Kick-off memo: six-axis collaborative arm for drinks counters

Our buyer supplies firms that build automatic café counters. It wants a six-axis collaborative robot arm, complete with a cup gripper and an order tablet. Each firm bolts it into its own counter, and some will fit their own tools. Plan for 4,000 a year at a factory cost of about €7,500.

Work
- Carry 5 kg at the tool face out to 850 mm from the base axis. Return to a taught point within 0.05 mm.
- Joints reach 180°/s. Base and wrist joints turn at least 270° each way.
- Hold a full 500 ml paper cup (90 mm top, 64 mm foot, 112 mm high). Feel a 5 N touch when setting it down.
- Serve up to 16 hours a day.

People
- No fence. One failed electronic part must not prevent a stop.
- If power fails at rest, the tool sinks no more than 40 mm and the cup stays held.
- The 12-inch tablet (295 × 186 × 10 mm) turns with the arm toward the customer. Its support takes a hand leaning on it with 100 N.

Fitting in
- Tool face: ISO 9409-1-50-4-M6.
- Counters come with either four M8 threads on a 132 mm circle and two 8 mm pins 124 mm apart, or eight M8 threads on a 190 mm circle. Suit both, within a 250 mm circle.
- Supply: 48 V, 570 W at most, from the existing control box.
- Under 30 kg, so that two fitters can lift it.
- 0 to 50 °C. IP54 for the arm; gripper and tablet are exempt.
- One technician replaces a brake or a circuit board at the counter, without separating the arm's links.

Our shop
We are a machining and casting shop. Nothing here forms tube ends, and a casting die pays only from about 8,000 parts a year.

## Design

**What 5 kg at full stretch asks**

I make the upper arm 425 mm and the forearm 392 mm between axes. With 99.6 mm from axis 5 to the tool face, the stretched arm reaches 917 mm, so 850 mm lies inside its range.

The payload alone loads the shoulder with 5 × 9.81 × 0.917 = 45 N m. The arm's own weight brings that to about 114 N m, by estimate. At wrist 1 the tool face can lie 141 mm from the axis, which gives 6.9 N m, or about 9.7 N m with the wrists' weight.

**Two sizes of joint**

One size for all six joints would be cheapest to tool. But a large joint weighs about 3.8 kg and a small one about 1.4 kg. Three large wrists would add some 58 N m at the shoulder, which makes 172 N m against the large joint's 150 N m peak. Small joints throughout fail sooner: they peak at 28 N m. Six tailored sizes would split the volume over too many dies.

So base, shoulder and elbow share a Ø116 joint, and the wrists share a Ø76 one. This choice does most for the cost.

**Tubes that pass each other**

With both tubes in one plane, they meet before the arm is folded. I set the forearm 131 mm beside the upper arm. Their largest radii there are 58 and 50 mm, so 23 mm remains between them. The price is an elbow bend, and an arm that isn't symmetrical. The outer wrists still reach back toward the upper arm, so the elbow is used only to about 160° each way.

The upper tube is Ø82 with a 3 mm wall. At 218 N m, the most that the brake lets through, it sees 15 MPa. Aluminium 6061-T6 yields at about 240, so it is strong enough and stiffness governs. Its ends flare to Ø116. Since we can't form tube ends, each tube is turned in one piece from hollow bar.

**A joint with a hole through it**

A motor beside the joint would leave the wires outside, where cloths and sleeves catch them. I put a frameless motor, a strain wave gear and a hollow shaft on one axis. The gear has no backlash to spoil the return to a point, and brings its own crossed roller bearing.

Holding 5 kg at full stretch asks 114 N m of the shoulder and 9.7 of wrist 1, where the plain gears may average 108 and 11: too little for the one, tight for the other. So all joints take the high-torque gears sold in the same sizes, which by catalogue may average 140 and 14 N m.

The ratio is 101. At 180°/s the motor turns at 3,030 rpm; the large motor is rated for 3,100 and the small one for 3,800. The large motor's 1.25 N m gives 126 N m before losses, and the small one's 0.25 N m gives 25 N m.

A stainless sleeve fixed to the output runs back through the motor shaft. It shields the wires and carries a second encoder ring, so one board reads motor and output on its two faces.

**A brake that slips**

A disc brake on the motor needs a strong magnet. Instead, a small solenoid holds down a pin. Without power, a spring pushes the pin between the four arms of a star on the motor shaft.

A rigid star would stop the rotor dead. Mine is squeezed between bronze washers by conical springs: 2 × 0.12 × 620 N × 13.5 mm = 2 N m, or about 200 N m at the joint. Over the springs' tolerances I expect 193 to 218 N m. That is above the drive's peak, so the gear's momentary rating must cover it. With friction below about 0.09 the brake could slip under that peak, so its scatter must be measured and the springs chosen to suit.

The star itself still strikes the pin. By calculation a stop from full speed puts 1,100 MPa in it, where C45 yields at about 490 even quenched and tempered. It must be of hardened spring steel or reshaped, and its fatigue worked out.

The joint can turn a quarter motor turn, 0.9°, before the pin catches. Over shoulder, elbow and wrist 1 that adds up to about 25 mm at the tool face, and 33 mm at the cup.

**Joining the links**

A bolted flange needs a ring of screws, and room for a key around it. The large couplings have 16 teeth instead, drawn together by two clamp halves with 30° flanks and two M4 screws. At 218 N m each tooth carries about 300 N. One tooth is wider, so the links fit one way only. The wrists are too slim for this; they use a Ø64 spigot, eight radial M3 screws and a dowel.

**Which shapes earn a die**

There are 12,000 large housings a year and as many wrist housings, so both are die-cast in A380. The middle wrist needs a longer port, and so its own port inserts in the die. The bores for gear and motor are all cut from the output end, which keeps gear and motor in line.

The elbow bend is needed once per arm, and no straight slide can leave its curved inside. It is sand-cast in A356 with a core. Caps are moulded in PC-ABS. Brake stars and slotted plates are blanked.

**Wires and water**

Four loose wires, two for power and two for data, pass from board to board. Between ties they have 150 to 282 mm in which to twist as a joint turns 360° each way. A slip ring in every joint would remove that limit, at six times its price. At 360° the shoulder would bend its wires to about 8.4 mm radius, where 10 is usual. The brief leaves its range free, so the controller keeps it to 120° each side of upright, with about a third of the twist. For that its wires must be tied with the shoulder set upright; tied at its zero, where the arm lies stretched out backward, they would twist up to 210°.

Each cap squeezes a foam gasket from 3 to 2 mm. A rubber band, pressed against a PTFE ring, closes each turning gap.

**Feeling and holding the cup**

Behind the tool face sits a 7075 body with three spokes. Silicon gauges on them read all three forces and three moments.

A bought servo drives two geared fingers. Its 2.4 N m gives about 7 N at each finger, 166 mm from the pivots. Each finger has two pads in a V, which centre the cup. The servo's worm can't be driven backward, so the grip outlasts the power.

**Tablet and counter**

A tablet post on the counter wouldn't turn with the arm. I bond a hood to the base housing, round its cap, and weld a Ø55 × 2 tube to it. A 100 N push at the post acts 262 mm from the hood and gives 6 MPa in the tube.

The foot takes the 132 mm pattern directly. For the other counters, a Ø220 steel plate carries that pattern and eight countersunk holes on 190 mm.

**Assembly and service**

Each joint is built and wired on the bench. The arm then goes up from the foot, with the wires threaded as each coupling is offered up. Brake, board and encoder rings all lie under the cap. The slotted plate lifts off with the sleeve's bearing, and the links stay joined.

**Check against the brief**

- 5 kg at 850 mm: met for short moves, within the 150 N m peak. For long holding at full stretch, the shoulder's 114 N m lies within its gear's average of 140, and wrist 1's 9.7 within 14. The gears' life at these loads is to be worked out, and the shoulder motor's heat at 114 of its 126 N m to be tested.
- Return within 0.05 mm: to be tested.
- 180°/s: met by the motors' rated speeds; with 5 kg at full stretch, to be tested.
- 270° each way: met, 360°, except in poses where the controller must keep the links apart. The tablet's cable winds round the foot, and its loop is to be tested.
- Full cup held: to be tested. I estimate a grip of 7.5 N on a wet cup that weighs 5 N.
- 5 N touch: to be tested.
- 16 hours a day: to be tested. Whether the shoulder's wires keep 10 mm radius over its 120° each way is to be measured.
- No fence: missed as yet. Each of a board's two processors must also stop the arm at too much speed or contact force, rated to ISO 10218-1. How they measure both, so that one fault can't hide them, is to be worked out; the limits are to be measured at the tablet and the tubes' 23 mm gap, and may slow serving.
- A stop with one failed part: missed as yet, since a stop from full speed overloads the brake star; with a stronger star, to be tested. The two processors can each drop the pin, but I claim no safety rating.
- Sinking under 40 mm: about 25 mm at the tool face and 33 mm at the cup, by calculation; the pin's delay is to be tested. The worm keeps the grip on the cup.
- Tablet that turns with the arm: met.
- 100 N on the tablet's support: met in the tube, at 6 MPa where 6061 yields at about 100 beside a weld; weld, bond and the tablet's plastic clip to be tested.
- Tool face: met, with four M6 on 50 mm, a 31.5 mm recess and a 6 mm pin hole.
- Both counter patterns within 250 mm: met, 220 mm.
- 48 V, 570 W: to be tested. A USB charger for the tablet would need a second supply, so a 48 V converter under the counter, fed by the control box, must give it 5 V; it isn't in the model yet. For the tablet's 10 W it takes about 12, which leaves the arm 558. The shoulder alone can take 358 W at 180°/s, before losses, so the controller limits joints that move together.
- Under 30 kg: met by estimate, 25.8 kg with cable. The high-torque gears are counted at the plain ones' weight, which is about the same.
- 0 to 50 °C and IP54: to be tested.
- Service: met at five joints, with the arm propped while a brake is out. At the base the hood leaves little room for the key to the encoder rings; to be tried. Missed for the board behind the tool face: the hand must come off wrist 3 to reach it. The board must move under a cover on the hand's side, where its gauge wires still cross no joint; whether it fits the 24 mm that wrist 2 leaves there (99.7 − 38 − 37.5) is to be checked.
- €7,500: not costed; that must be done before release. Shared joints, dies only for repeated housings, and blanked brake parts serve it.

**A buried board, a weak brake star, guests within reach**

The tool board's new place under a cover, the rated stops, the stronger brake star and the tablet's converter aren't in the model that follows. All four must be added before its release.

design.py (build123d, millimetres) builds the pieces and their assembly, and ends with product, the parts list, where each made piece names the folder of its shop programs. Its other words: bodies: what moves as one, the first standing still; joins: how the copies of a body hold; joints: a tree, each at 0 in the pose drawn; stops: copies that meet at the end of a range; couples: gears, screws, belts and cables; followers: pushed along until they touch; springs: their two ends; order: each copy with the way it comes from, and how far; show: about six seconds of the product at work; stands: false if it is held, hung or bolted down; mounted: what a wall, door or bench holds; yearly: how many are made in a year; spec: the ratings, loads, sizes and flows of such a product; drives: what moves each axis; tools: tool points with their payload; harnesses: wires and cables with their ends, holds and runs, cut to length; tolerances: datums, sizes and fits that matter, by piece. Part 1 of 4:

FILE: design.py
"""Six-axis collaborative arm, 5 kg and 850 mm, with a cup gripper and a tablet on its base joint."""
import math
from types import SimpleNamespace

from build123d import *


# ---- Axes
SHOULDER_HEIGHT = 162.5
UPPER_ARM = 425
FOREARM = 392.2
WRIST_OFFSET = 133.3  # axis 5 beside axis 1
WRIST_DROP = 99.7  # axis 4 to axis 6
FLANGE_REACH = 99.6  # axis 5 to the tool face
FOOT_TURN, LEAN, FOLD, TILT, SWING, LEVEL, ROLL = 121, 16, 132, 7.5, 52, -1, 45
RATIO = 101  # the circular spline is the output

# ---- Joint modules. Origin where the side port's axis crosses the joint's; +x the port, +z the cap, -z the output.
LARGE = SimpleNamespace(
    name="Large", r=58, wall=4, out=71, port=67, band=13, mouth=37,
    cap_corner=(57.3, 56.2, 68.5), cap_crown=(36, 58.8, 67.5), cap_fullness=2.2,  # radius, height opposite the port, height at it
    posts={45: 16, 135: 6, 225: 6, 315: 16}, post_r=50,  # cap screws: angle and top standoff
    seat=-29, seat_t=15, gear_d=110, gear_pcd=102, gear_n=12, gear_m=4, gear_t=22, brim_t=3, race_d=90,  # size 25 gear
    flex_d=63, spline_d=85, spline_t=10, spline_pcd=77, spline_n=16, cam_pcd=27, cam_m=3, cam_web=5,
    stator_d=70, stack=18, stator_top=0, coil=5, gap_d=51, rotor_bore=40, cup_r=39.5, rear=8,  # motor
    front_d=92, front_top=-24, front_bearing=(35, 47, 7), seal=(35, 45, 7), rear_bearing=(25, 37, 7), rear_body_r=37,
    shaft_bore=15, tail_d=22, flats=20.5, clip=(21, 1.2, 2.8), washer_d=32, star_d=32, sleeve_d=13, pin_r=26.5, pin_turn=270, lead_turn=90,
    bush_l=15, wave_t=0.5, spring_t=0.7, spring_h=0.95, ring_d=34, ring_seat=20, ring_turn=235, pole=1.5, sleeve_bearing=(12, 18, 4),
    board_r=53, guard_r=22, slots=(19, 15.5, 12), wire_r=48, bus_turn=37, tie_turn=205, bus_plug=(32, 10), motor_plug=36, brake_plug=(38, 243))
SMALL = SimpleNamespace(
    name="Small", r=38, wall=3.5, out=50, port=WRIST_DROP - 50, band=7.6, mouth=24,
    cap_corner=(37.6, 57.2, 55.5), cap_crown=(10, 58.5, 58.5), cap_fullness=3,
    posts={60: 6, 180: 6, 300: 6}, post_r=30,
    seat=-25, seat_t=11.5, gear_d=70, gear_pcd=64, gear_n=8, gear_m=3, gear_t=14, brim_t=2.4, race_d=54,  # size 14 gear
    flex_d=35.4, spline_d=50, spline_t=6, spline_pcd=44, spline_n=8, cam_pcd=15.2, cam_m=2, cam_web=3,
    stator_d=50, stack=8, stator_top=-2, coil=4, gap_d=35, rotor_bore=26, cup_r=28.5, rear=5,  # motor
    front_d=57, front_top=-17, front_bearing=(20, 32, 7), seal=(20, 26, 4), rear_bearing=(17, 26, 5), rear_body_r=26.5,
    shaft_bore=11, tail_d=14, flats=13.1, clip=(13.4, 1, 2.1), washer_d=20, star_d=22, sleeve_d=9, pin_r=21, pin_turn=240, lead_turn=120,
    bush_l=6, wave_t=0.3, spring_t=0.45, spring_h=0.65, ring_d=29, ring_seat=13, ring_turn=160, pole=1.28, sleeve_bearing=(8, 12, 3.5),
    board_r=33.8, guard_r=14, slots=(11,), wire_r=31, bus_turn=46.5, tie_turn=215, bus_plug=(19.5, 7.2), motor_plug=23.7, brake_plug=(26.5, 204))
SLANT = 21  # of the rear opening
SKIM, STOCK, PRINT = 0.3, 2, 12  # machining stock on die castings and on the sand casting, and how far its core stands out
FLOOR_T, RIB_W, BOSS_D, CORED, CAST_FILLET = 3, 2.5, 5.6, 42, 0.9
LEAD_IN, EDGE_BREAK = 0.5, 0.2
SLIP = 0.04  # on diameter, off the shaft
PILOT = 0.02  # likewise, where a plate centres the motor
TIGHT = 0.02  # dowel holes are reamed so much under size
GRIP = 0.01  # bearing seats, k5
STATOR_RIM = 1.5
FLANGE_T = 5  # output flange, front plate and rear plate
FLANGE_SKIRT = 3  # pilot round the circular spline
REAR_BODY, REAR_RIM, REAR_SPIGOT, REAR_LIP, LEAD_SLOT = 9.5, 11.2, 2, 1.5, 8  # the rim guides the brake pin up to the star
ARM_W = 7  # arms of the rear and slotted plates
CORD = 1.5  # O-rings
SLIDE_T = 0.5
SLEEVE_WALL, SLEEVE_PLAY = 1.5, 0.1  # the play, on radius, is that in its bush and for the adhesive in the flange
FERRULE_L, FERRULE_HEAD, FERRULE_WALL, FERRULE_PRESS = 4, 1.5, 0.95, 0.1  # the last on diameter
M3_DEPTH, M4_DEPTH, M6_DEPTH = 6.5, 8.3, 10  # blind threads

# ---- Brake, encoders and board, as heights above the rear plate's seat
BRAKE_Z = 10.8
WASHER_T, STAR_T, DISCS, WAVE_H, WAVES, PRELOAD = 0.91, 1.9, 3, 1, 5, 0.15
STAR_ARMS, STAR_ROOT_W, STAR_TIP_W, STAR_FILLET = 4, 7, 3, 3
PIN_D, PIN_L, PIN_Z, PIN_STROKE = 8, 9.5, 1.5, 2.5
PIN_BORE, PIN_HEAD, PIN_FLOOR, PIN_VENT = 4.8, 1.5, 0.5, 2
PIN_SPRING = SimpleNamespace(wire=0.4, outer=4.5, active_coils=9, free_length=13, fitted_length=PIN_Z + PIN_L - PIN_HEAD - PIN_FLOOR)  # 1.7 N off, 0.6 N on
SOLENOID_D, SOLENOID_L, SOLENOID_Z, SOLENOID_OUT = 13, 25, 17.5, 2.5  # it stands so far outside the pin's axis
PLUNGER_D, SOLENOID_NUT = 6, (15, 2)
RING_T, RING_GAP, TRACK_GAP, POLE_PAIRS = 4, 1.4, 3.6, 32  # a ring passes 0.5 over its sensor
RING_SCREW_Z, RING_SCREW_L, RING_FLAT = 2.5, 6, 0.25  # its M2 set screw lies so far behind its face, and bears on a flat so deep
RING_SINK = 0.8  # the shaft's shoulder stands so far inside the motor's ring, which leaves the circlip's groove its land (DIN 471)
BEARING_FLANGE = 0.8
LOW_POST, MID_POST = 20, 8
BOARD_Z, BOARD_T = FLANGE_T + LOW_POST, 1.6
GUARD_Z, GUARD_T = BOARD_Z + BOARD_T + MID_POST, 1.21

# ---- Caps
CAP_WALL, CAP_PROUD, CAP_LIP, CAP_LIP_H, CAP_NOTCH, CAP_GAP = 2.2, 0.7, 1.4, 4, 7, 0.4
PANEL_W, PANEL_TOP, PANEL_PROUD = 24, 28, 0.6  # on the small caps' skirt
GASKET_T, GASKET_SQUEEZED, GASKET_W, GASKET_PLAY, SEAL_T = 3, 2, 3.5, 0.3, 0.8
CAP_HEAD_D, CAP_HEAD_H = 6, 2.5
CAP_SHOULDER_D, CAP_SHOULDER_L, CAP_THREAD, CAP_HOLE = 4, CAP_WALL + SEAL_T, 4, 4.3  # the shoulder seats on the standoff, and leaves the seal a fifth squeezed

# ---- Clamped couplings, as depths below the skin
RIM_IN, NECK_IN, BORE_IN, CLAMP_SCREW_IN = 10, 12.5, 15.5, 5.5
RIM_T, FLANK, FACE_GAP = 2.4, 30, 0.3
TEETH, TOOTH_W, WIDE_TOOTH_W, TOOTH_H, POCKET_H = 16, 6.4, 9.4, 1.3, 1.55
CLAMP_W, CLAMP_SLIT, CLAMP_SEAT, BAND_T = 11, 3.2, 5.5, 1.2
CLAMP_HEAD_D, CLAMP_THREAD = 7.4, 8
BAND_PRESS = 0.25  # a band is so much wider than its room, at each edge

# ---- Screwed wrist couplings
SPIGOT_D, SPIGOT_L, NECK_D, NECK_SCREWS, SPIGOT_THREAD = 64, 8.8, 69, 8, 7.2
DOWEL_D, DOWEL_L, DOWEL_Z, DOWEL_TIP, DOWEL_SLOT = 3, 6, 1, 34.2, 3.03  # a radial dowel lets each fit one way only
DOWEL_DRILL, DOWEL_DRILLED = 2.8, 7.5

# ---- Links
PLATE_D, PLATE_T, PLATE_PCD, PLATE_HOLES, PLATE_TURN = 220, 9.53, 190, 8, 22.5  # the gland lies between two holes
FOOT_D, FOOT_RIM, FOOT_CONE, FOOT_FLOOR, FOOT_POCKET_R = 149, 20, 76, 22, 8
FOOT_PCD, FOOT_PIN_R, FOOT_PIN_D, FOOT_PIN_H = 132, 62, 8, 8.5  # four M8 and two pins
FOOT_SEAT, FOOT_HEAD_D = 16, 14  # counterbores
FOOT_ROOM_R, FOOT_ROOM_H, GLAND_Z, GLAND_X, GLAND_SEAT_R, EARTH_AT = 54, 30, 16, 71.5, 15, (34, 34)
FOOT_H = SHOULDER_HEIGHT - LARGE.out
UPPER_D, UPPER_BORE, UPPER_FLARE = 82, 76, 29
UPPER_L = UPPER_ARM - 2 * LARGE.port
BEND_RISE, BEND_R, BEND_WALL = 60, 50, 4.5
BEND_NECK, BEND_SHOULDER, BEND_ROOT, BEND_BORED = 6, 8, 1, 17  # walls and root radius behind its rims
FORE_D, FORE_BORE, FORE_FLARE, COLLAR = 75, 70, 24, 12
PLUG_COLLAR = 1.5
FORE_L = FOREARM - LARGE.port - SMALL.port - SMALL.band / 2 - PLUG_COLLAR
PLUG_L, PLUG_WALL, PLUG_SHRINK = 25, 5, 0.1  # the forearm spigot's shrink fit, 76 N m at its loosest
PLUG_KEY, PLUG_KEY_H, PLUG_KEYWAY = 17, 1, 1.2  # a dowel so deep in the tube clocks the spigot to the elbow's teeth
BUS_MOUNT, BUS_MOUNT_IN = (10, 8, 4), 10  # a tie mount lies so far inside each end of a tube, in a finger's reach
LONG_PORT = WRIST_OFFSET - (LARGE.port - BEND_RISE) - SMALL.out

# ---- Tool flange: ISO 9409-1-50-4-M6
TOOL_D, TOOL_PCD, TOOL_RECESS, TOOL_RECESS_H, TOOL_STEP = 63, 50, 31.5, 6, 6.5
TOOL_PIN_D, TOOL_PIN_H, TOOL_SINK = 6, 6.5, 7.5
SENSOR_D, SOCKET_Z, SOCKET_X, SOCKET_FLAT = 75, -68, 36.5, 14.3
WEB_Z, WEB_T, HUB_R, WEB_R, SPOKE_W, HUB_PCD, HUB_PILOT = -76, 5, 14.5, 24, 7, 20, 10  # force sensor
SPOKES, TOOL_POST_R, TOOL_POST, TOOL_BOARD_R, GAUGE_R = (60, 180, 300), 27.3, 6, 31, (HUB_R + WEB_R) / 2
GAUGE, GRID_SPACING = (8.5, 6, 0.2), (6.5, 4.5)
IO_PLUG_X, GAUGE_PLUG_TURNS = 15, (88, 152, 323)  # on the tool board
TOOL_BUS_TURN, TOOL_BUS_R, TOOL_TIE_R = 240, 25, 9  # its bus plug and the tie before it

# ---- Gripper. Origin on the adapter's face; +x forward, +z up.
ADAPTER_D, ADAPTER_T = 80, 12
FRAME_W, FRAME_L, FRAME_TOP, FRAME_BACK, SHELF_L, SHELF_T = 44, 52, 18, 7, 44, 5
FRAME_SCREW_Y, FRAME_SCREW_Z, FRAME_GRIP = 13, 9, 42
FRAME_ROUND, SPARE_AT = 9.5, (22, -25)
FRAME_PIN_D, FRAME_PIN_L, FRAME_PIN_Z = 6, 10, -12
PIVOT_X, PIVOT_D, MODULE, GEAR_TEETH, GEAR_T, GEAR_SCREW_R = 24, 6, 1, 28, 6, 8.5
SERVO_SHAFT_D, SPLINE_ROOT_D, SPLINE_TEETH = 8, 7, 15  # the 8 mm, 15-tooth spline of large servos
PIVOT_Y = MODULE * GEAR_TEETH / 2
FINGER_TOP, FINGER_H, FINGER_T, FINGER_KNEE, FINGER_HUB, END_PLAY = -2, 15, 6, 142, 13.5, 0.2
GEAR_Z = FINGER_TOP - FINGER_H - GEAR_T
SHELF_Z = GEAR_Z - END_PLAY - SHELF_T
SERVO, SERVO_Y, SERVO_HOLES = (36, 34, 28), 4, (28, 26)
CUP_X, CUP_Z, CUP_H, CUP_TOP, CUP_FOOT = 190, -66, 112, 90, 64  # held level with its centre of gravity, its foot 10 below the servo
CUP_FLUTES = 24
PAD_Z, PAD_D, PAD_T, PAD_SQUEEZE = FINGER_TOP - FINGER_H / 2, 12, 5, 0.2
PAD_FRONT, PAD_REAR, PAD_LAND = 26, -45, 8  # the pads' angles round the cup make a V that centres it
GRIPPED_D = CUP_FOOT + (CUP_TOP - CUP_FOOT) * (PAD_Z - CUP_Z) / CUP_H
JAW_R = round(GRIPPED_D / 2 + PAD_T - PAD_SQUEEZE, 1)
EYE, EYE_Y, EYE_SCREWS = (8, 12, 34), 29, (12, -12)  # cup sensor

# ---- Tablet arm, in the base housing's coordinates
HOOD_D, HOOD_WALL, HOOD_MITRE, HOOD_Z, HOOD_TOP = 132, 5, 40, 8, 73
LID_D, LID_T, LID_PCD, LID_THREAD = 134, 1.9, HOOD_D - HOOD_WALL, 7.5
HOOD_SCREWS = ((70, 34), (82, 24))  # set screws on each side: angle and height
SADDLE_PLAY = 0.25  # on radius, for the housing's coat and the adhesive
BOOM_D, BOOM_WALL, BOOM_Z, BOOM_END = 55, 2, -16, 370
MAST_X, MAST_TOP, MAST_TIP, BUNG_T = 328, 60, 8, 3
BUNG_L, STEM_D, STEM_FLAT, STEM_SCREW_Z = 12, 12, 5, -6  # the holder's stem, whose flat sets the way it faces
TABLET, TABLET_Z = (295, 10, 186), 73
TIE_MOUNT, TIE_MOUNT_X = (13, 13, 3), 135  # behind the tube

# ---- Cable gland M20 x 1.5, from its data sheet. The foot is tapped for it, so it has no locknut.
CABLE_GLAND_D = 20  # entry thread, major diameter
CABLE_GLAND_TL = 9  # length of the entry thread, from the hexagon
CABLE_GLAND_RING = 1  # sealing ring under the hexagon, squeezed
CABLE_GLAND_S = 25  # spanner size of body and dome nut
CABLE_GLAND_H = 27  # height above the panel, tightened
CABLE_GLAND_HEX = 6.5  # top of the body's hexagon above the panel
CABLE_GLAND_NECK = 21.2  # neck inside the dome nut
CABLE_GLAND_SEAL = 17.2  # outside of the seal
CABLE_GLAND_CMAX = 13  # thickest cable

PITCH = {2: 0.4, 2.5: 0.45, 3: 0.5, 4: 0.7, 5: 0.8, 6: 1, 8: 1.25}
TAP_DRILL = {2: 1.6, 2.5: 2.05, 3: 2.5, 4: 3.3, 5: 4.2, 6: 5, 8: 6.8}
CLEARANCE = {2: 2.4, 2.5: 2.9, 3: 3.4, 4: 4.5, 5: 5.5, 6: 6.6, 8: 8.5}
UP = (Align.CENTER, Align.CENTER, Align.MIN)
DOWN = (Align.CENTER, Align.CENTER, Align.MAX)
FLIP = Rot(180, 0, 0)


def sin(degrees):
    return math.sin(math.radians(degrees))


def cos(degrees):
    return math.cos(math.radians(degrees))


def tan(degrees):
    return math.tan(math.radians(degrees))


def polar(r, degrees, *z):
    return (r * cos(degrees), r * sin(degrees), *z)


for size in (LARGE, SMALL):  # levels that follow from the sizes above
    size.end = SLIDE_T + size.band / 2 - size.out
    size.spline_top = size.seat - size.gear_t - 1
    size.gear_thread = 2 * size.gear_m + 1.2
    size.face = size.spline_top - size.spline_t
    size.stator_z = size.stator_top - size.stack
    size.spigot_r = size.stator_d / 2 - STATOR_RIM
    size.lead_r = (size.stator_d + size.gap_d) / 4
    size.seal_z = size.front_top - size.front_bearing[2] - 1 - size.seal[2]
    size.bearing_z = size.rear + REAR_BODY - REAR_LIP - WAVE_H - size.rear_bearing[2]
    size.star_z = size.rear + BRAKE_Z + WASHER_T
    size.clip_z = size.star_z + STAR_T + WASHER_T + DISCS * size.spring_h
    size.board_z = size.rear + BOARD_Z
    size.ring_z = size.board_z + BOARD_T + RING_GAP
    size.motor_ring_z = size.board_z - RING_GAP - RING_T
    size.ring_shoulder = size.motor_ring_z + RING_SINK
    size.sensor_r = POLE_PAIRS * size.pole / math.pi - TRACK_GAP / 2
    size.solenoid_r = size.pin_r + SOLENOID_OUT
    size.ring_bore = size.sleeve_d - 1
    size.flange_bore = size.sleeve_d + 2 * SLEEVE_PLAY
    size.sleeve_bore = size.sleeve_d - 2 * SLEEVE_WALL
    size.ferrule_seat = size.sleeve_bore + 0.5
    size.sleeve_foot = size.face - FLANGE_T
    size.guard_top = size.rear + GUARD_Z + GUARD_T
    size.sleeve_bearing_z = size.guard_top + BEARING_FLANGE - size.sleeve_bearing[2]
    size.sleeve_top = size.guard_top + 1.5
    size.cap_seats = {turn: size.guard_top + post + CAP_WALL for turn, post in size.posts.items()}
NECK_TURNS = [(k + 0.5) * 360 / NECK_SCREWS for k in range(NECK_SCREWS)]


# ---- Shared sketches and features
def outline(points, plane=Plane.XZ):
    """A closed sketch through the points; a third number rounds that corner."""
    with BuildSketch(plane) as sketch:
        with BuildLine():
            Polyline(*[p[:2] for p in points], close=True)
        make_face()
        for x, y, radius in (p for p in points if len(p) == 3):
            fillet(sketch.vertices().sort_by_distance((x, y, 0))[0], radius)
    return sketch.sketch


def ring_points(inner_d, outer_d, low, high):
    return [(inner_d / 2, low), (outer_d / 2, low), (outer_d / 2, high), (inner_d / 2, high)]


def shifted(points, z, way=1):
    return [(p[0], z + way * p[1], *p[2:]) for p in points]


def turned(points):
    with BuildPart() as body:
        revolve(outline(points), Axis.Z)
    return body.part


def tapped(m, depth):
    """A blind tapped hole down from z = 0, with its tap drill three pitches deeper."""
    core, drilled = TAP_DRILL[m] / 2, depth + 3 * PITCH[m]
    return turned([(0, 0), (m / 2, 0), (m / 2, -depth), (core, -depth), (core, -drilled), (0, -drilled - core / tan(59))])


def countersunk(m, depth):
    """A hole down from z = 0 for an ISO 10642 screw."""
    head, hole = 1.12 * m, CLEARANCE[m] / 2
    return turned([(0, 0), (head, 0), (hole, hole - head), (hole, -depth), (0, -depth)])


def radial(r, turn, z):
    """A place on a round skin, with its z pointing outward."""
    return Rot(0, 0, turn) * Pos(r, 0, z) * Rot(0, 90, 0)


def side_port(x):
    return Location(Plane((x, 0, 0), x_dir=(0, 0, 1), z_dir=(1, 0, 0)))


def slanted(z, angle=SLANT):
    return Plane((0, 0, z), x_dir=(cos(angle), 0, sin(angle)), z_dir=(-sin(angle), 0, cos(angle)))


def rim_points(r, face=0, back=LARGE.band / 2):
    """A clamp rim under a skin of radius r, from its face back to the shoulder; the coupling's middle is z = 0."""
    root = RIM_T + (NECK_IN - RIM_IN) * tan(FLANK)
    return [(r - RIM_IN, -face), (r - RIM_IN, -RIM_T), (r - NECK_IN, -root), (r - NECK_IN, -back)]


def tooth_points(width, height):
    return [(-width / 2, 0), (width / 2, 0), (width / 2 - height, height), (height - width / 2, height)]


def teeth(r, height, past=0):
    """The coupling's V teeth, standing on z = 0; the one on +x is wider, so that it fits one way only."""
    with BuildPart() as crown:
        for k in range(TEETH):
            across = Plane(polar(r - BORE_IN - 2, k * 360 / TEETH, 0), x_dir=polar(1, k * 360 / TEETH + 90, 0), z_dir=polar(1, k * 360 / TEETH, 0))
            extrude(outline(tooth_points(TOOTH_W if k else WIDE_TOOTH_W, height), across), BORE_IN - RIM_IN + 3, dir=across.z_dir)
        revolve(outline(ring_points(2 * (r - BORE_IN - past), 2 * (r - RIM_IN + past), -1, 3)), Axis.Z, mode=Mode.INTERSECT)
    return crown.part


def cut_pocketed_rim(place, r, bore, rim):
    """Machines a clamp rim with its tooth pockets on the casting being built; both profiles begin at its face."""
    with Locations(place):
        add(turned([(0, bore[-1][1]), *bore[::-1], *rim, (r + 1, -LARGE.band / 2), (r + 1, 5), (0, 5)]), mode=Mode.SUBTRACT)
    with Locations(place * FLIP):
        add(teeth(r, POCKET_H, 0.5), mode=Mode.SUBTRACT)


def neck_points(deep):
    """The socket of a screwed coupling, from the floor of its bore round to the shoulder; the screws lie at z = 0."""
    end, bore = SMALL.band / 2, SPIGOT_D / 2
    return [(bore, -deep), (bore, end - LEAD_IN), (bore + LEAD_IN, end), (NECK_D / 2, end), (NECK_D / 2, -end)]


def dowel_slot():
    """It opens toward -x, at the neck's end."""
    with BuildSketch() as sketch, Locations((-1.25, 0)):
        SlotCenterToCenter(3.1, DOWEL_SLOT)
    return sketch.sketch


def cut_neck_holes(place):
    with Locations(*[place * radial(NECK_D / 2, turn, 0) for turn in NECK_TURNS]):
        Cylinder(CLEARANCE[3] / 2, 4, align=DOWN, mode=Mode.SUBTRACT)
    with Locations(place * radial(NECK_D / 2 - 4, 0, DOWEL_Z)):
        add(flat(dowel_slot(), 4), mode=Mode.SUBTRACT)


def spigot_points(shoulder):
    """The spigot of a screwed coupling, from its tip up to the shoulder."""
    r, tip = (SPIGOT_D - SLIP) / 2, shoulder - SPIGOT_L
    return [(r - 6, tip), (r - LEAD_IN, tip), (r, tip + LEAD_IN), (r, shoulder)]


def cut_dowel_hole(tip):
    reamed, core = (DOWEL_D - TIGHT) / 2, DOWEL_DRILL / 2
    with Locations(tip):
        add(turned([(0, 0), (reamed, 0), (reamed, -DOWEL_L - 0.1), (core, -DOWEL_L - 0.1), (core, core / tan(59) - DOWEL_DRILLED), (0, -DOWEL_DRILLED)]), mode=Mode.SUBTRACT)


def cut_spigot_threads(z):
    with Locations(*[radial(SPIGOT_D / 2, turn, z) for turn in NECK_TURNS]):
        add(tapped(3, SPIGOT_THREAD), mode=Mode.SUBTRACT)
    cut_dowel_hole(radial(DOWEL_TIP, 0, z + DOWEL_Z))


# ---- Housings
def branch(r, length):
    """The side port's skin, which flows into the barrel of the same radius and ends just under its surface."""
    start, rails = min(length - 1, r + 9), []
    for turn in range(-90, 270, 9):
        s, c = sin(turn), cos(turn)
        lift = math.hypot(s, 0.15 * c)
        mitre = Vector(r * lift, r * c, r * s)
        foot = mitre + Vector(-c * c, lift * c, lift * s).normalized() * (5.5 + 0.3 * r * (2 * s * c) ** 2 + 0.15 * r * c**8)
        sunk = (r - 0.3) / math.hypot(foot.X, foot.Y)
        rails.append((Vector(start, r * c, r * s), mitre, Vector(foot.X * sunk, foot.Y * sunk, foot.Z)))

    def hoop(points):
        halves = (points[:21], points[20:] + points[:1])
        return Wire([Edge.make_spline(h, [(0, h[1].Y, 0), (0, -h[-2].Y, 0)], parameters=list(range(21)), scale=False) for h in halves])

    hoops = [hoop([a * (1 - t) ** 3 + m * 3 * t * (1 - t) + b * t**3 for a, m, b in rails]) for t in (0, 0.15, 0.33, 0.55, 0.78, 1)]
    outer = hoop([Vector(length, a.Y, a.Z) for a, m, b in rails])
    inner = hoop([Vector(-0.3 * r, 0.8 * b.Y, b.Z) for a, m, b in rails])
    faces = [Face(outer), Face(inner)]
    for stretch in ([outer, hoops[0]], hoops, [hoops[-1], inner]):
        faces += Shell.make_loft(stretch).faces()
    return Solid(Shell(faces)).fix()


def port_bore(j):
    return j.r - BORE_IN if j is LARGE else SPIGOT_D / 2


def port_neck(j):
    """Radius and length of the side port's neck."""
    return (j.r - RIM_IN, j.band / 2 - FACE_GAP) if j is LARGE else (NECK_D / 2, j.band)


def housing_skin(j, port):
    """The casting's outside, with stock on its three ends."""
    neck, length = port_neck(j)
    with BuildPart() as skin:
        with Locations((0, 0, j.end - SKIM)):
            Cylinder(j.r, 3 * j.r, align=UP, rotation=(0, 0, 180))
        add(branch(j.r, port - j.band / 2 + SKIM))
        with Locations(side_port(port - j.band / 2 + SKIM)):
            Cone(neck + SKIM + relief(length), neck + SKIM, length, align=UP)
        split(bisect_by=slanted(j.mouth + SKIM), keep=Keep.BOTTOM)
    return skin.part


def relief(depth):
    """How much narrower a die's core is at this depth, on each side."""
    return round(math.sqrt(depth) / 6 + 0.1, 1)


def front_room(j):
    """Gear pocket, front plate recess and motor bore as cast."""
    steps = [(j.gear_d / 2, j.end, j.seat), (j.front_d / 2, j.seat, j.seat + FLANGE_T), (j.stator_d / 2, j.seat + FLANGE_T, j.stator_top), (j.spigot_r - SKIM, j.stator_top, j.rear + 2 * SKIM)]
    points = [p for r, low, high in steps for p in ((r - SKIM, low - SKIM), (r - SKIM - relief(high - low), high - SKIM, CAST_FILLET))]
    lead, middle, pitch = TAP_DRILL[j.gear_m] / 2 - 0.1, j.gear_pcd / 2 - 0.2, 360 / j.gear_n
    clear = math.degrees((j.gear_m + 2.5) / middle)
    with BuildPart() as room:
        revolve(outline([(0, j.end - SKIM), *points[:-1], points[-1][:2], (0, j.rear + SKIM)]), Axis.Z)
        with Locations((0, 0, j.seat - SKIM - 1)), PolarLocations(j.gear_pcd / 2, j.gear_n):
            Cone(lead, lead - 0.3, j.gear_thread + 2.5, align=UP)  # leads for the gear's screws
        with BuildSketch(Plane.XY.offset(j.seat - SKIM - 0.5)):  # pockets between them
            for turn in (k * pitch for k in range(j.gear_n)):
                SlotArc(Edge.make_three_point_arc(*[polar(middle, turn + a) for a in (clear, pitch / 2, pitch - clear)]), j.gear_m)
        extrude(amount=FLANGE_T + 0.5, taper=4)
    return room.part


def barrel_points(j):
    """The barrel's inner wall, from its floor up."""
    floor, top = j.seat + FLANGE_T + FLOOR_T, j.r + 4
    return [(j.r - j.wall - 0.4, floor), (j.r - j.wall - 0.4 + relief(top - floor), top)]


def rear_room(j):
    """The room round the motor's cup, with a boss for each screw and, in the large housings, a rib to each standoff."""
    (wall, floor), rim = barrel_points(j)
    top = j.rear + SKIM
    bosses = [(j.post_r, turn, top, BOSS_D) for turn in j.posts] + [(j.gear_pcd / 2, k * 360 / j.gear_n, j.seat + j.seat_t, BOSS_D + 1.5) for k in range(j.gear_n)]
    with BuildPart() as room:
        revolve(outline([(0, top), (j.cup_r, top), (j.cup_r + relief(top - floor), floor, 1.5), (wall, floor, 1.5), rim, (0, rim[1])]), Axis.Z)
        for r, turn, z, d in bosses:
            with BuildSketch(Plane.XY.offset(z)), Locations(Rot(0, 0, turn) * Pos(r + 5, 0)):
                SlotCenterToCenter(10, d)
            extrude(amount=floor - 1 - z, taper=-4 if z < 0 else -2.2, mode=Mode.SUBTRACT)
        for turn in j.posts if j is LARGE else ():
            with BuildSketch(Plane.XY.offset(top)), Locations(Rot(0, 0, turn) * Pos(j.cup_r, 0)):
                Rectangle(2 * (j.post_r - j.cup_r), RIB_W)
            extrude(amount=floor - 1 - top, taper=-2.2, mode=Mode.SUBTRACT)
    return room.part


def side_room(j, port):
    """The side port's bore, which passes over the gear pocket's wall; behind a clamp rim the shoulder is cored out."""
    shoulder, bore, sill = port - j.band / 2 + SKIM, port_bore(j) - SKIM, j.seat + j.seat_t + 1
    (neck, length), (wall, rim) = port_neck(j), barrel_points(j)
    with BuildPart() as room:
        if j is LARGE:
            root, skin = neck + SKIM + relief(length), j.r - j.wall + 1.5
            with Locations(side_port(shoulder)):
                add(turned([(root, 0), (skin, 0), (skin - relief(CORED), -CORED), (root + 0.012 * CORED, -CORED)]))
            Cylinder(j.r + 0.5, 2 * j.r, mode=Mode.SUBTRACT)
        with Locations(side_port(0)):
            Cone(bore - 0.012 * port, bore, shoulder + length, align=UP)
        revolve(outline([(0, j.end), (j.r + 0.5, j.end), (j.r + 0.5, sill, 1), (wall[0], sill + 1), (0, sill + 1)]), Axis.Z, mode=Mode.SUBTRACT)
        revolve(outline([(0, wall[1]), wall, rim, (0, rim[1])]), Axis.Z, mode=Mode.SUBTRACT)
    return room.part


def housing_bore_points(j):
    """Gear pilot, front plate recess, stator seat and rear plate pilot, all bored from the output end."""
    gear, front, stator, step = j.gear_d / 2, j.front_d / 2, j.stator_d / 2, j.seat + FLANGE_T
    return [(gear + LEAD_IN, j.end), (gear, j.end + LEAD_IN), (gear, j.seat), (front + LEAD_IN, j.seat), (front, j.seat + 1), (front, step), (stator + LEAD_IN, step),
            (stator, step + LEAD_IN), (stator, j.stator_top), (j.spigot_r, j.stator_top), (j.spigot_r, j.rear + 2)]


def port_depth(j):
    """How far behind the coupling's middle the side port is bored."""
    return 7 if j is LARGE else SPIGOT_L - j.band / 2 + 1


def housing(j, port):
    with BuildPart() as part:
        add(housing_skin(j, port))
        for room in (front_room(j), rear_room(j), side_room(j, port)):
            add(room, mode=Mode.SUBTRACT)
        split(bisect_by=slanted(j.mouth), keep=Keep.BOTTOM)
        split(bisect_by=Plane.XY.offset(j.end), keep=Keep.TOP)
        revolve(outline([(0, j.end), *housing_bore_points(j), (0, j.rear + 2)]), Axis.Z, mode=Mode.SUBTRACT)
        with Locations((0, 0, j.rear)):
            Cylinder(j.r - j.wall - 0.3, 2 * SKIM, align=UP, mode=Mode.SUBTRACT)  # the rear plate's seat
            Cone(j.spigot_r, j.spigot_r + LEAD_IN, LEAD_IN, align=DOWN, mode=Mode.SUBTRACT)  # clears the root of its pilot
        with Locations(*[polar(j.post_r, turn, j.rear) for turn in j.posts]):
            add(tapped(3, M3_DEPTH), mode=Mode.SUBTRACT)
        with Locations(Pos(0, 0, j.seat) * FLIP), PolarLocations(j.gear_pcd / 2, j.gear_n):
            add(tapped(j.gear_m, j.gear_thread), mode=Mode.SUBTRACT)
        if j is LARGE:
            cut_pocketed_rim(side_port(port), j.r, [(port_bore(j), -FACE_GAP), (port_bore(j), -port_depth(j))], rim_points(j.r, FACE_GAP))
        else:
            with Locations(side_port(port)):
                add(turned([(0, -port_depth(j)), *neck_points(port_depth(j)), (j.r + 1, -j.band / 2), (j.r + 1, 10), (0, 10)]), mode=Mode.SUBTRACT)
            cut_neck_holes(side_port(port))
    return part.part


def make_large_housing():
    return housing(LARGE, LARGE.port)


def make_wrist_housing():
    return housing(SMALL, SMALL.port)


def make_long_wrist_housing():
    return housing(SMALL, LONG_PORT)


# ---- Caps, gaskets, bands
def dome(rows, weights):
    """A solid from the first oval to the last, drawn toward the one between. An oval is round seen along z, and rises from far at -x to near at +x."""
    halves = [Face.make_bezier_surface([[(r, 0, near), (r, 2 * side * r, near), (-r, 2 * side * r, far), (-r, 0, far)] for r, far, near in rows],
                                       [[w, w / 3, w / 3, w] for w in weights]) for side in (-1, 1)]
    ends = [Face(Wire([min(half.edges(), key=lambda edge: (edge @ 0.5 - Vector(0, side * r, (far + near) / 2)).length) for half, side in zip(halves, (-1, 1))]))
            for r, far, near in (rows[0], rows[-1])]
    return Solid(Shell(halves + ends)).fix()


def cap_base(j):
    return j.mouth + CAP_GAP / cos(SLANT)


def rim_oval(j, r, lift):
    return r, cap_base(j) + lift - r * tan(SLANT), cap_base(j) + lift + r * tan(SLANT)


def screw_notches(j, more):
    with BuildPart() as notches:
        for turn, seat in j.cap_seats.items():
            with BuildSketch(Plane.XY.offset(seat - more)), Locations(Rot(0, 0, turn) * Pos(j.post_r + 10, 0)):
                SlotCenterToCenter(20, CAP_NOTCH + 1.6 * more)
            extrude(amount=20, taper=-3)
    return notches.part


def cap_panel(j):
    r, low = j.r + CAP_PROUD, cap_base(j) - j.r * tan(SLANT)
    with BuildPart() as panel:
        revolve(outline([(r - 2, low), (r + CAP_LIP / 2, low), (r, PANEL_TOP - PANEL_PROUD), (r - 2, PANEL_TOP + PANEL_PROUD)]), Axis.Z)
        extrude(outline([(-PANEL_W / 2, low), (PANEL_W / 2, low), (PANEL_W / 2 - 1, j.r), (1 - PANEL_W / 2, j.r)], Plane.YZ), 2 * j.r, dir=(-1, 0, 0), mode=Mode.INTERSECT)
        split(bisect_by=slanted(cap_base(j) + CAP_LIP_H - 1), keep=Keep.TOP)
    return panel.part


def cap_skin(j):
    r = j.r + CAP_PROUD
    with BuildPart() as skin:
        add(dome([rim_oval(j, r, 2), j.cap_corner, j.cap_crown], (1, j.cap_fullness, 1)))
        add(dome([rim_oval(j, r + CAP_LIP, 0), rim_oval(j, r + CAP_LIP - 0.06, CAP_LIP_H)], (1, 1)))
        add(screw_notches(j, 0), mode=Mode.SUBTRACT)
        if j is SMALL:
            add(cap_panel(j))
    return skin.part


def cap_room(j):
    """The hollow, and in the lip a rebate for the gasket."""
    rows = [[size - CAP_WALL for size in row] for row in (j.cap_corner, j.cap_crown)]
    with BuildPart() as room:
        add(dome([rim_oval(j, j.r - CAP_WALL, 1), *rows], (1, j.cap_fullness, 1)))
        add(screw_notches(j, CAP_WALL), mode=Mode.SUBTRACT)
        add(dome([rim_oval(j, j.r + GASKET_PLAY + 0.2, -1), rim_oval(j, j.r + GASKET_PLAY, (GASKET_SQUEEZED - CAP_GAP) / cos(SLANT))], (1, 1)))
    return room.part


def cap(j):
    with BuildPart() as part:
        add(cap_skin(j))
        add(cap_room(j), mode=Mode.SUBTRACT)
        with Locations(*[polar(j.post_r, turn, seat) for turn, seat in j.cap_seats.items()]):
            Hole(CAP_HOLE / 2, CAP_WALL)
    return part.part


def make_large_cap():
    return cap(LARGE)


def make_small_cap():
    return cap(SMALL)


def gasket_radii(j):
    return j.r, j.r - GASKET_W


def gasket(j):
    outer, inner = gasket_radii(j)
    with BuildPart() as part:
        with BuildSketch():
            Ellipse(outer / cos(SLANT), outer)
            Ellipse(inner / cos(SLANT), inner, mode=Mode.SUBTRACT)
        extrude(amount=GASKET_T)
    return part.part


def make_large_gasket():
    return gasket(LARGE)


def make_small_gasket():
    return gasket(SMALL)


def band_points(r):
    return ring_points(2 * (r - BAND_T) - 0.4, 2 * r, -LARGE.band / 2 - BAND_PRESS, LARGE.band / 2 + BAND_PRESS)  # stretched onto the clamp


def wrist_band_points():
    """A channel that covers the screw heads; its two lips are stretched onto the neck."""
    lip, roof, edge = NECK_D / 2 - 0.2, SMALL.r - 1.8, SMALL.band / 2 + BAND_PRESS
    return [(lip, -edge), (SMALL.r, -edge), (SMALL.r, edge), (lip, edge), (lip, edge - 0.9), (roof, edge - 1.6), (roof, 1.6 - edge), (lip, 0.9 - edge)]


def make_large_band():
    return turned(band_points(LARGE.r))


def make_forearm_band():
    return turned(band_points(BEND_R))


def make_wrist_band():
    return turned(wrist_band_points())


def slide_ring_diameters(j):
    return j.gear_d - 0.6, 2 * j.r


def make_large_slide_ring():
    return turned(ring_points(*slide_ring_diameters(LARGE), 0, SLIDE_T))


def make_small_slide_ring():
    return turned(ring_points(*slide_ring_diameters(SMALL), 0, SLIDE_T))


# ---- Foot, tubes, bend, clamps
def plate_plan():
    with BuildSketch() as sketch:
        Circle(PLATE_D / 2)
    return sketch.sketch


def make_mounting_plate():
    with BuildPart() as part:
        extrude(plate_plan(), PLATE_T)
        with Locations((0, 0, PLATE_T)), PolarLocations(PLATE_PCD / 2, PLATE_HOLES, PLATE_TURN):
            add(countersunk(8, PLATE_T), mode=Mode.SUBTRACT)  # M8 into the stand
        with PolarLocations(FOOT_PCD / 2, 4, 45):
            Hole(4)  # M8
        with PolarLocations(FOOT_PIN_R, 2, 90):
            Hole((FOOT_PIN_D - TIGHT) / 2)
    return part.part


def foot_outside():
    r = FOOT_D / 2
    return [(r - LEAD_IN, 0), (r, LEAD_IN), (r, FOOT_RIM, 10), (LARGE.r, FOOT_CONE, 40), (LARGE.r, FOOT_H - LARGE.band / 2), *shifted(rim_points(LARGE.r, FACE_GAP), FOOT_H)[::-1]]


def foot_inside():
    bore = LARGE.r - BORE_IN
    return [(FOOT_ROOM_R + 1, 0), (FOOT_ROOM_R, 1), (FOOT_ROOM_R, FOOT_ROOM_H), (bore + 1, FOOT_ROOM_H), (bore, FOOT_ROOM_H + 1), (bore, FOOT_H - FACE_GAP)]


def foot_pocket_points():
    """A bolt pocket on +x, whose flanks open at a right angle."""
    apex = FOOT_PCD / 2 - FOOT_POCKET_R / sin(45)
    return [(apex + 30, 30), (apex, 0, FOOT_POCKET_R), (apex + 30, -30)]


def make_foot():
    with BuildPart() as part:
        revolve(outline(foot_outside() + foot_inside()[::-1]), Axis.Z)
        with Locations(Pos(0, 0, FOOT_H) * FLIP):
            add(teeth(LARGE.r, POCKET_H, 0.5), mode=Mode.SUBTRACT)
        for turn in range(45, 360, 90):
            extrude(outline(foot_pocket_points(), Plane((0, 0, FOOT_FLOOR), x_dir=polar(1, turn, 0))), FOOT_H, dir=(0, 0, 1), mode=Mode.SUBTRACT)
        with Locations((0, 0, FOOT_FLOOR)), PolarLocations(FOOT_PCD / 2, 4, 45):
            CounterBoreHole(CLEARANCE[8] / 2, FOOT_HEAD_D / 2, FOOT_FLOOR - FOOT_SEAT)
        with BuildSketch():  # a hole and a slot for the locating pins
            with Locations((0, FOOT_PIN_R)):
                Circle((FOOT_PIN_D + 0.03) / 2)
            with Locations((0, -FOOT_PIN_R)):
                SlotCenterToCenter(2, FOOT_PIN_D + 0.03, rotation=90)
        extrude(amount=FOOT_PIN_H, mode=Mode.SUBTRACT)
        with Locations(radial(GLAND_X, 0, GLAND_Z)):
            Cylinder(GLAND_SEAT_R, 10, align=UP, mode=Mode.SUBTRACT)
            Cylinder(CABLE_GLAND_D / 2, 20, align=DOWN, mode=Mode.SUBTRACT)  # M20 x 1.5
        with Locations(Pos(*EARTH_AT, FOOT_ROOM_H) * FLIP):
            add(tapped(4, M4_DEPTH), mode=Mode.SUBTRACT)  # earth screw
    return part.part


def flare_points(r, tube_d, length):
    """A tube's flared end, from its toothed rim at z = 0 inward."""
    # Turned in one piece with its tube from hollow bar, as no machine here flares or upsets tube
    return [*shifted(rim_points(r), 0, -1), (r, LARGE.band / 2), (r, COLLAR, 3), (tube_d / 2, length, 8)]


def upper_tube_outside():
    end = flare_points(LARGE.r, UPPER_D, UPPER_FLARE)
    return end + shifted(end, UPPER_L, -1)[::-1]


def upper_tube_inside():
    end = [(LARGE.r - BORE_IN, 0), (LARGE.r - BORE_IN, 18), (UPPER_BORE / 2, 26)]
    return end + shifted(end, UPPER_L, -1)[::-1]


def make_upper_arm_tube():
    with BuildPart() as part:
        revolve(outline(upper_tube_outside() + upper_tube_inside()[::-1]), Axis.Z)
        with Locations(FLIP, Pos(0, 0, UPPER_L)):
            add(teeth(LARGE.r, TOOTH_H))
    return part.part


def forearm_tube_outside():
    return [*flare_points(BEND_R, FORE_D, FORE_FLARE), (FORE_D / 2, FORE_L)]


def forearm_tube_inside():
    bore, seat = BEND_R - BORE_IN, FORE_L - PLUG_L - 1
    return [(bore, 0), (bore, seat), (FORE_BORE / 2, seat), (FORE_BORE / 2, FORE_L - LEAD_IN), (FORE_BORE / 2 + LEAD_IN, FORE_L)]


def make_forearm_tube():
    with BuildPart() as part:
        revolve(outline(forearm_tube_outside() + forearm_tube_inside()[::-1]), Axis.Z)
        with Locations(FLIP):
            add(teeth(BEND_R, TOOTH_H))
        with Locations((FORE_BORE / 2, 0, FORE_L)):
            Box(2 * PLUG_KEYWAY, DOWEL_SLOT, PLUG_KEY + DOWEL_D, align=DOWN, mode=Mode.SUBTRACT)  # keyway
    return part.part


def forearm_spigot_outside():
    r, tip = (FORE_BORE + PLUG_SHRINK) / 2, PLUG_COLLAR + PLUG_L
    return [*spigot_points(0)[1:], (FORE_D / 2, 0), (FORE_D / 2, PLUG_COLLAR), (r, PLUG_COLLAR), (r, tip - 1), (r - LEAD_IN, tip)]


def forearm_spigot_inside():
    bore = spigot_points(0)[0][0]
    return [(bore, -SPIGOT_L), (bore, 3), (FORE_BORE / 2 - PLUG_WALL, 7), (FORE_BORE / 2 - PLUG_WALL, PLUG_COLLAR + PLUG_L)]


PLUG_DOWEL = radial(FORE_BORE / 2 + PLUG_KEY_H, 180, PLUG_COLLAR + PLUG_KEY)


def make_forearm_spigot():
    with BuildPart() as part:
        revolve(outline(forearm_spigot_outside() + forearm_spigot_inside()[::-1]), Axis.Z)
        cut_spigot_threads(-SMALL.band / 2)
        cut_dowel_hole(PLUG_DOWEL)
    return part.part


def bend_body(wall):
    """Round sections that fan through a quarter turn about the inner corner, from the elbow's skin to the forearm's."""
    x, z = LARGE.port - LARGE.band / 2, BEND_RISE - LARGE.band / 2
    rows = [((LARGE.r, z + STOCK), (-LARGE.r, z + STOCK))]
    for a in (15, 30, 45, 60, 75):
        rows.append(((x + STOCK - (x + STOCK - LARGE.r) * cos(a), z + STOCK - (z + STOCK - BEND_R) * sin(a)), (x - (x + LARGE.r) * cos(a), z - (z + BEND_R) * sin(a))))
    rows.append(((x + STOCK, BEND_R), (x + STOCK, -BEND_R)))
    hoops = []
    for inner, outer in ((Vector(a[0], 0, a[1]), Vector(b[0], 0, b[1])) for a, b in rows):
        across = (inner - outer).normalized()
        hoops.append(Wire.make_circle((inner - outer).length / 2 - wall, Plane((inner + outer) / 2, x_dir=across, z_dir=across.cross(Vector(0, 1, 0)))))
    return Solid.make_loft(hoops)


BEND_ENDS = [(Pos(0, 0, BEND_RISE), LARGE.r), (side_port(LARGE.port), BEND_R)]


def bend_rim_points(r):
    """Bore and outside of a rim. Behind the teeth the neck is twice as thick, and its root is rounded."""
    bore, (*rim, root) = r - NECK_IN - BEND_NECK, rim_points(r, FACE_GAP)
    return [(r - BORE_IN, -FACE_GAP), (r - BORE_IN, -2), (bore, -2.5), (bore, -BEND_BORED)], [*rim, (*root, BEND_ROOT)]


def bend_skin():
    with BuildPart() as skin:
        add(bend_body(0))
        for place, r in BEND_ENDS:
            with Locations(place * Pos(0, 0, STOCK)):
                Cylinder(r - RIM_IN + STOCK, LARGE.band / 2 + STOCK, align=DOWN)
    return skin.part


def bend_room():
    with BuildPart() as room:
        add(bend_body(BEND_WALL))
        for place, r in BEND_ENDS:
            split(bisect_by=Plane(place).offset(-LARGE.band / 2 - BEND_SHOULDER), keep=Keep.BOTTOM)
        for place, r in BEND_ENDS:
            with Locations(place * Pos(0, 0, 1 - BEND_BORED)):
                Cylinder(r - NECK_IN - BEND_NECK - STOCK + 0.5, BEND_BORED - 1 + PRINT, align=UP)
    return room.part


def make_elbow_bend():
    with BuildPart() as part:
        add(bend_skin())
        add(bend_room(), mode=Mode.SUBTRACT)
        for place, r in BEND_ENDS:
            cut_pocketed_rim(place, r, *bend_rim_points(r))
    return part.part


def clamp_inside(r):
    bore, floor = r - NECK_IN + 0.5, r - RIM_IN + 0.3
    flank = [(bore, -CLAMP_W / 2), *[(at, -RIM_T - (r - RIM_IN - at) * tan(FLANK)) for at in (bore, floor)]]
    return flank + shifted(flank, 0, -1)[::-1]


def clamp_half(r):
    """One end takes a screw's head, the other the thread of the second half's screw."""
    with BuildPart() as part:
        revolve(outline([*clamp_inside(r), (r - BAND_T, CLAMP_W / 2), (r - BAND_T, -CLAMP_W / 2)]), Axis.Z)
        split(bisect_by=Plane.ZX.offset(CLAMP_SLIT / 2), keep=Keep.TOP)
        with Locations(Pos(r - CLAMP_SCREW_IN, CLAMP_SEAT, 0) * Rot(-90, 0, 0)):
            Cylinder(CLEARANCE[4] / 2, r, mode=Mode.SUBTRACT)
        with BuildSketch(Plane.ZX.offset(CLAMP_SEAT)), Locations((0, r)):
            SlotCenterToCenter(2 * CLAMP_SCREW_IN, CLAMP_HEAD_D, rotation=90)
        extrude(amount=r, mode=Mode.SUBTRACT)
        with Locations(Pos(CLAMP_SCREW_IN - r, CLAMP_SLIT / 2, 0) * Rot(90, 0, 0)):
            add(tapped(4, CLAMP_THREAD), mode=Mode.SUBTRACT)
    return part.part


def make_large_clamp_half():
    return clamp_half(LARGE.r)


def make_forearm_clamp_half():
    return clamp_half(BEND_R)


# ---- Inside the joints, in the housing's coordinates
def output_flange_outside(j):
    disc, top = j.gear_d / 2 - 0.5, j.face + FLANGE_SKIRT
    low = shifted(rim_points(j.r, back=CLAMP_W / 2 + 0.3), -j.out, -1) if j is LARGE else spigot_points(j.band / 2 - j.out)[1:]
    return [*low, (disc, low[-1][1]), (disc, top - LEAD_IN), (disc - LEAD_IN, top)]


def output_flange_inside(j):
    mouth = (j.r - BORE_IN, -j.out) if j is LARGE else spigot_points(j.band / 2 - j.out)[0]
    back, bore, pilot, top = j.face - FLANGE_T, j.flange_bore / 2, j.spline_d / 2, j.face + FLANGE_SKIRT
    return [mouth, (mouth[0], back), (bore + 0.3, back), (bore, back + 0.3), (bore, j.face), (pilot, j.face), (pilot, top - LEAD_IN), (pilot + LEAD_IN, top)]


def output_flange(j):
    with BuildPart() as part:
        revolve(outline(output_flange_outside(j) + output_flange_inside(j)[::-1]), Axis.Z)
        with PolarLocations(j.spline_pcd / 2, j.spline_n):
            Cylinder(CLEARANCE[j.gear_m] / 2, 2 * j.out, align=DOWN, mode=Mode.SUBTRACT)
        if j is LARGE:
            with Locations(Pos(0, 0, -j.out) * FLIP):
                add(teeth(j.r, TOOTH_H))
        else:
            cut_spigot_threads(-j.out)
    return part.part


def make_large_output_flange():
    return output_flange(LARGE)


def make_small_output_flange():
    return output_flange(SMALL)


def front_plate_outside(j):
    boss, rim, low, high = j.seal[1] / 2 + 3, (j.front_d - PILOT) / 2, j.seat, j.seat + FLANGE_T - 0.1
    groove = j.front_d / 2 - 0.8 * CORD
    hub = [(j.front_bearing[1] / 2 + 2, high), (j.front_bearing[1] / 2 + 2, j.front_top - 0.1)] if j is SMALL else []
    return [(boss, j.seal_z - 0.5), (boss, low), (rim, low), (rim, low + 1.4), (groove, low + 1.4), (groove, low + 3.4), (rim, low + 3.4), (rim, high - LEAD_IN), (rim - LEAD_IN, high), *hub]


def front_plate_inside(j):
    seal, seat, top = j.seal[1] / 2, j.front_bearing[1] / 2, j.front_top - 0.1
    shoulder = j.front_top - j.front_bearing[2]
    return [(seal + 0.3, j.seal_z - 0.5), (seal, j.seal_z), (seal, shoulder), (seat, shoulder), (seat, top - LEAD_IN), (seat + LEAD_IN, top)]


def make_large_front_plate():
    return turned(front_plate_outside(LARGE) + front_plate_inside(LARGE)[::-1])


def make_small_front_plate():
    return turned(front_plate_outside(SMALL) + front_plate_inside(SMALL)[::-1])


def rear_plate_outside(j):
    spigot, tip, top = j.spigot_r - PILOT / 2, j.post_r + ARM_W / 2, j.rear + REAR_RIM
    return [(spigot - EDGE_BREAK, j.rear - REAR_SPIGOT), (spigot, j.rear - REAR_SPIGOT + EDGE_BREAK), (spigot, j.rear), (tip, j.rear), (tip, j.rear + FLANGE_T),
            (j.rear_body_r, j.rear + FLANGE_T), (j.rear_body_r, top - EDGE_BREAK), (j.rear_body_r - EDGE_BREAK, top)]


def rear_plate_inside(j):
    seat, recess, low, top = j.rear_bearing[1] / 2, j.washer_d / 2 + 1, j.rear - REAR_SPIGOT, j.rear + REAR_BODY
    return [(seat + LEAD_IN, low), (seat, low + LEAD_IN), (seat, top - REAR_LIP), (seat - 3, top - REAR_LIP), (seat - 3, top), (recess, top), (recess, j.rear + REAR_RIM)]


def spider(j, r, arm_end, corner):
    """A disc with an arm to each standoff."""
    with BuildSketch() as sketch:
        Circle(r)
        with Locations(*[Rot(0, 0, turn) * Pos(arm_end / 2, 0) for turn in j.posts]):
            SlotCenterToCenter(arm_end, ARM_W)
        fillet([v for v in sketch.vertices() if abs(math.hypot(v.X, v.Y) - r) < 0.01 and abs(v.Y) > 0.01], corner)
    return sketch.sketch

def rear_plate_plan(j):
    with BuildSketch() as sketch:
        add(spider(j, j.rear_body_r + 1, j.post_r + ARM_W, 3.5))
        with Locations(Rot(0, 0, j.lead_turn) * Pos(j.lead_r + 11, 0)):
            SlotCenterToCenter(20, LEAD_SLOT, mode=Mode.SUBTRACT)  # way for the motor's leads
    return sketch.sketch


def pin_guide():
    """The brake pin's guide, reamed nearly to the floor on which its spring stands. It holds 6.7 of the raised pin, and the star's blow gives 140 MPa at its edge."""
    r, reamed = PIN_D / 2, PIN_FLOOR + 0.6
    return turned([(0, PIN_FLOOR), (r - 0.1, PIN_FLOOR), (r - 0.1, reamed), (r, reamed), (r, REAR_RIM - EDGE_BREAK), (r + EDGE_BREAK, REAR_RIM), (0, REAR_RIM)])


def rear_plate(j):
    with BuildPart() as part:
        revolve(outline(rear_plate_outside(j) + rear_plate_inside(j)[::-1]), Axis.Z)
        extrude(rear_plate_plan(j), 2 * j.r, mode=Mode.INTERSECT)
        with Locations(*[polar(j.post_r, turn) for turn in j.posts]):
            Hole(CLEARANCE[3] / 2)
        with Locations(polar(j.pin_r, j.pin_turn, j.rear)):
            add(pin_guide(), mode=Mode.SUBTRACT)
            Hole(PIN_VENT / 2)
    return part.part


def make_large_rear_plate():
    return rear_plate(LARGE)


def make_small_rear_plate():
    return rear_plate(SMALL)


def shaft_seats(j):
    """Ground seats as diameter, from, to: wave generator with seal and front bearing, rotor, rear bearing."""
    return [(j.front_bearing[0] + GRIP, j.spline_top, j.front_top), (j.rotor_bore - SLIP, j.stator_z - 2, j.stator_top + 2.5), (j.rear_bearing[0] + GRIP, j.bearing_z, j.rear + BRAKE_Z)]


def shaft_outside(j, stock=0):
    (front, a, b), (rotor, c, d), (rear, e, f) = [(dia / 2 + stock, low, high) for dia, low, high in shaft_seats(j)]
    tail, collar, top = (j.tail_d - SLIP) / 2, j.rotor_bore / 2 + 1.5, j.board_z - RING_GAP
    first, second, groove, slot = j.front_bearing[0] / 2 + 1.5, j.rear_bearing[0] / 2 + 1.3, j.clip[0] / 2, j.clip_z + j.clip[1]
    lead_in, ring = LEAD_IN + stock, (j.ring_seat - SLIP) / 2
    return [(front - lead_in, a), (front, a + 2 * lead_in), (front, b), (first, b), (first, c - 2), (collar, c - 2), (collar, c), (rotor, c), (rotor, d - lead_in), (rotor - lead_in, d),
            (second, d), (second, e), (rear, e), (rear, f - lead_in), (rear - lead_in, f), (tail, f), (tail, j.clip_z - 0.1), (groove, j.clip_z - 0.1), (groove, slot), (tail, slot),
            (tail, j.ring_shoulder), (ring, j.ring_shoulder), (ring, top - 0.3), (ring - 0.3, top)]


def shaft_inside(j):
    return [(j.shaft_bore / 2, j.spline_top), (j.shaft_bore / 2, j.board_z - RING_GAP)]


def motor_shaft(j):
    with BuildPart() as part:
        revolve(outline(shaft_outside(j) + shaft_inside(j)[::-1]), Axis.Z)
        with Locations(Pos(0, 0, j.spline_top) * FLIP), PolarLocations(j.cam_pcd / 2, 4):
            add(tapped(j.cam_m, 2 * j.cam_m), mode=Mode.SUBTRACT)
        with Locations((0, 0, j.rear + BRAKE_Z)), PolarLocations(j.flats / 2 + 1, 2):
            Box(2, j.tail_d, BOARD_Z, align=UP, mode=Mode.SUBTRACT)  # flats that drive the friction washers
        with Locations((j.ring_seat / 2 - RING_FLAT + 1, 0, j.motor_ring_z)):
            Box(2, j.ring_seat, RING_T, align=UP, mode=Mode.SUBTRACT)  # for the encoder ring's set screw
    return part.part


def make_large_motor_shaft():
    return motor_shaft(LARGE)


def make_small_motor_shaft():
    return motor_shaft(SMALL)


def sleeve_outside(j):
    """It shields the wires from the motor shaft and brings the output's angle to the board. It grows with heat as gear and housing do, within 0.02 over 50 K.
    Encoder ring and bearing slide off its tip."""
    r, journal, ring = j.sleeve_d / 2, j.sleeve_d / 2 - SLEEVE_PLAY, (j.ring_bore - PILOT) / 2
    bush, board = j.board_z - RING_GAP - j.bush_l - 2, j.board_z + BOARD_T
    return [(r, j.sleeve_foot), (r, bush - 1), (journal, bush), (journal, board - 1), (ring, board), (ring, j.sleeve_top - EDGE_BREAK), (ring - EDGE_BREAK, j.sleeve_top)]


def sleeve_inside(j):
    end = [(j.ferrule_seat / 2, 0), (j.ferrule_seat / 2, FERRULE_L + 0.5), (j.sleeve_bore / 2, FERRULE_L + 0.5)]
    return shifted(end, j.sleeve_foot) + shifted(end, j.sleeve_top, -1)[::-1]


def cable_sleeve(j):
    with BuildPart() as part:
        revolve(outline(sleeve_outside(j) + sleeve_inside(j)[::-1]), Axis.Z)
        with Locations((j.ring_bore / 2 - RING_FLAT + 1, 0, j.ring_z + RING_SCREW_Z)):
            Box(2, j.ring_bore, RING_T, mode=Mode.SUBTRACT)  # for the encoder ring's set screw, with room to set the gap
    return part.part


def make_large_cable_sleeve():
    return cable_sleeve(LARGE)


def make_small_cable_sleeve():
    return cable_sleeve(SMALL)


def ferrule(j):
    """One in each end of the sleeve keeps the wires off its edge."""
    shank, head = (j.ferrule_seat + FERRULE_PRESS) / 2, j.ring_bore / 2 - 0.1
    bore = shank - FERRULE_WALL
    return turned([(bore + 0.05, -FERRULE_L), (shank - 0.1, -FERRULE_L), (shank, LEAD_IN - FERRULE_L), (shank, 0), (head, 0), (head, FERRULE_HEAD, 0.3), (bore, FERRULE_HEAD, 1), (bore, 0)])


def make_large_sleeve_ferrule():
    return ferrule(LARGE)


def make_small_sleeve_ferrule():
    return ferrule(SMALL)


def star_plan(j):
    """The arms taper, so that they and the hub share the blow of a stop from full speed: 0.13 J, 1.3 kN and 1100 MPa in a large joint."""
    hub, tip = j.star_d / 2, j.solenoid_r - 1.7  # clears the solenoid's rod
    half = [(x, (STAR_ROOT_W + (STAR_TIP_W - STAR_ROOT_W) * (x - hub) / (tip - hub)) / 2) for x in (0, tip + 1)]
    with BuildSketch() as sketch:
        with PolarLocations(0, STAR_ARMS):
            Polygon(*shifted(half, 0, -1), *half[::-1], align=None)
        Circle(tip, mode=Mode.INTERSECT)
        Circle(hub)
        for r, corner in ((hub, STAR_FILLET), (tip, 1)):
            fillet(sketch.vertices().filter_by(lambda v: abs(math.hypot(v.X, v.Y) - r) < 0.01 and abs(v.Y) > 0.01), corner)
        Circle(j.tail_d / 2 + 0.1, mode=Mode.SUBTRACT)
    return sketch.sketch


def flat(plan, thickness):
    with BuildPart() as part:
        extrude(plan, thickness)
    return part.part


def make_large_brake_star():
    return flat(star_plan(LARGE), STAR_T)


def make_small_brake_star():
    return flat(star_plan(SMALL), STAR_T)


def washer_plan(j):
    """Its flats turn it with the shaft, so that only the star's two faces slip."""
    with BuildSketch() as hole:
        Circle(j.tail_d / 2 + 0.05)
        Rectangle(j.flats + 0.1, j.washer_d, mode=Mode.INTERSECT)
    with BuildSketch() as sketch:
        Circle(j.washer_d / 2)
        add(hole.sketch, mode=Mode.SUBTRACT)
    return sketch.sketch


def make_large_friction_washer():
    return flat(washer_plan(LARGE), WASHER_T)


def make_small_friction_washer():
    return flat(washer_plan(SMALL), WASHER_T)


def brake_pin_outside(stock=0):
    """The tip is square, so that a passing arm of the star can't throw it back."""
    r, lead_in = PIN_D / 2 - 0.03 + stock, 0.3 + stock
    return [(r - lead_in, 0), (r, lead_in), (r, PIN_L)]


def make_brake_pin():
    with BuildPart() as part:
        revolve(outline([(0, 0), *brake_pin_outside(), (0, PIN_L)]), Axis.Z)
        Cylinder(PIN_BORE / 2, PIN_L - PIN_HEAD, align=UP, mode=Mode.SUBTRACT)
    return part.part


def make_brake_pin_spring():
    return turned(ring_points(PIN_SPRING.outer - 2 * PIN_SPRING.wire, PIN_SPRING.outer, 0, PIN_SPRING.fitted_length))
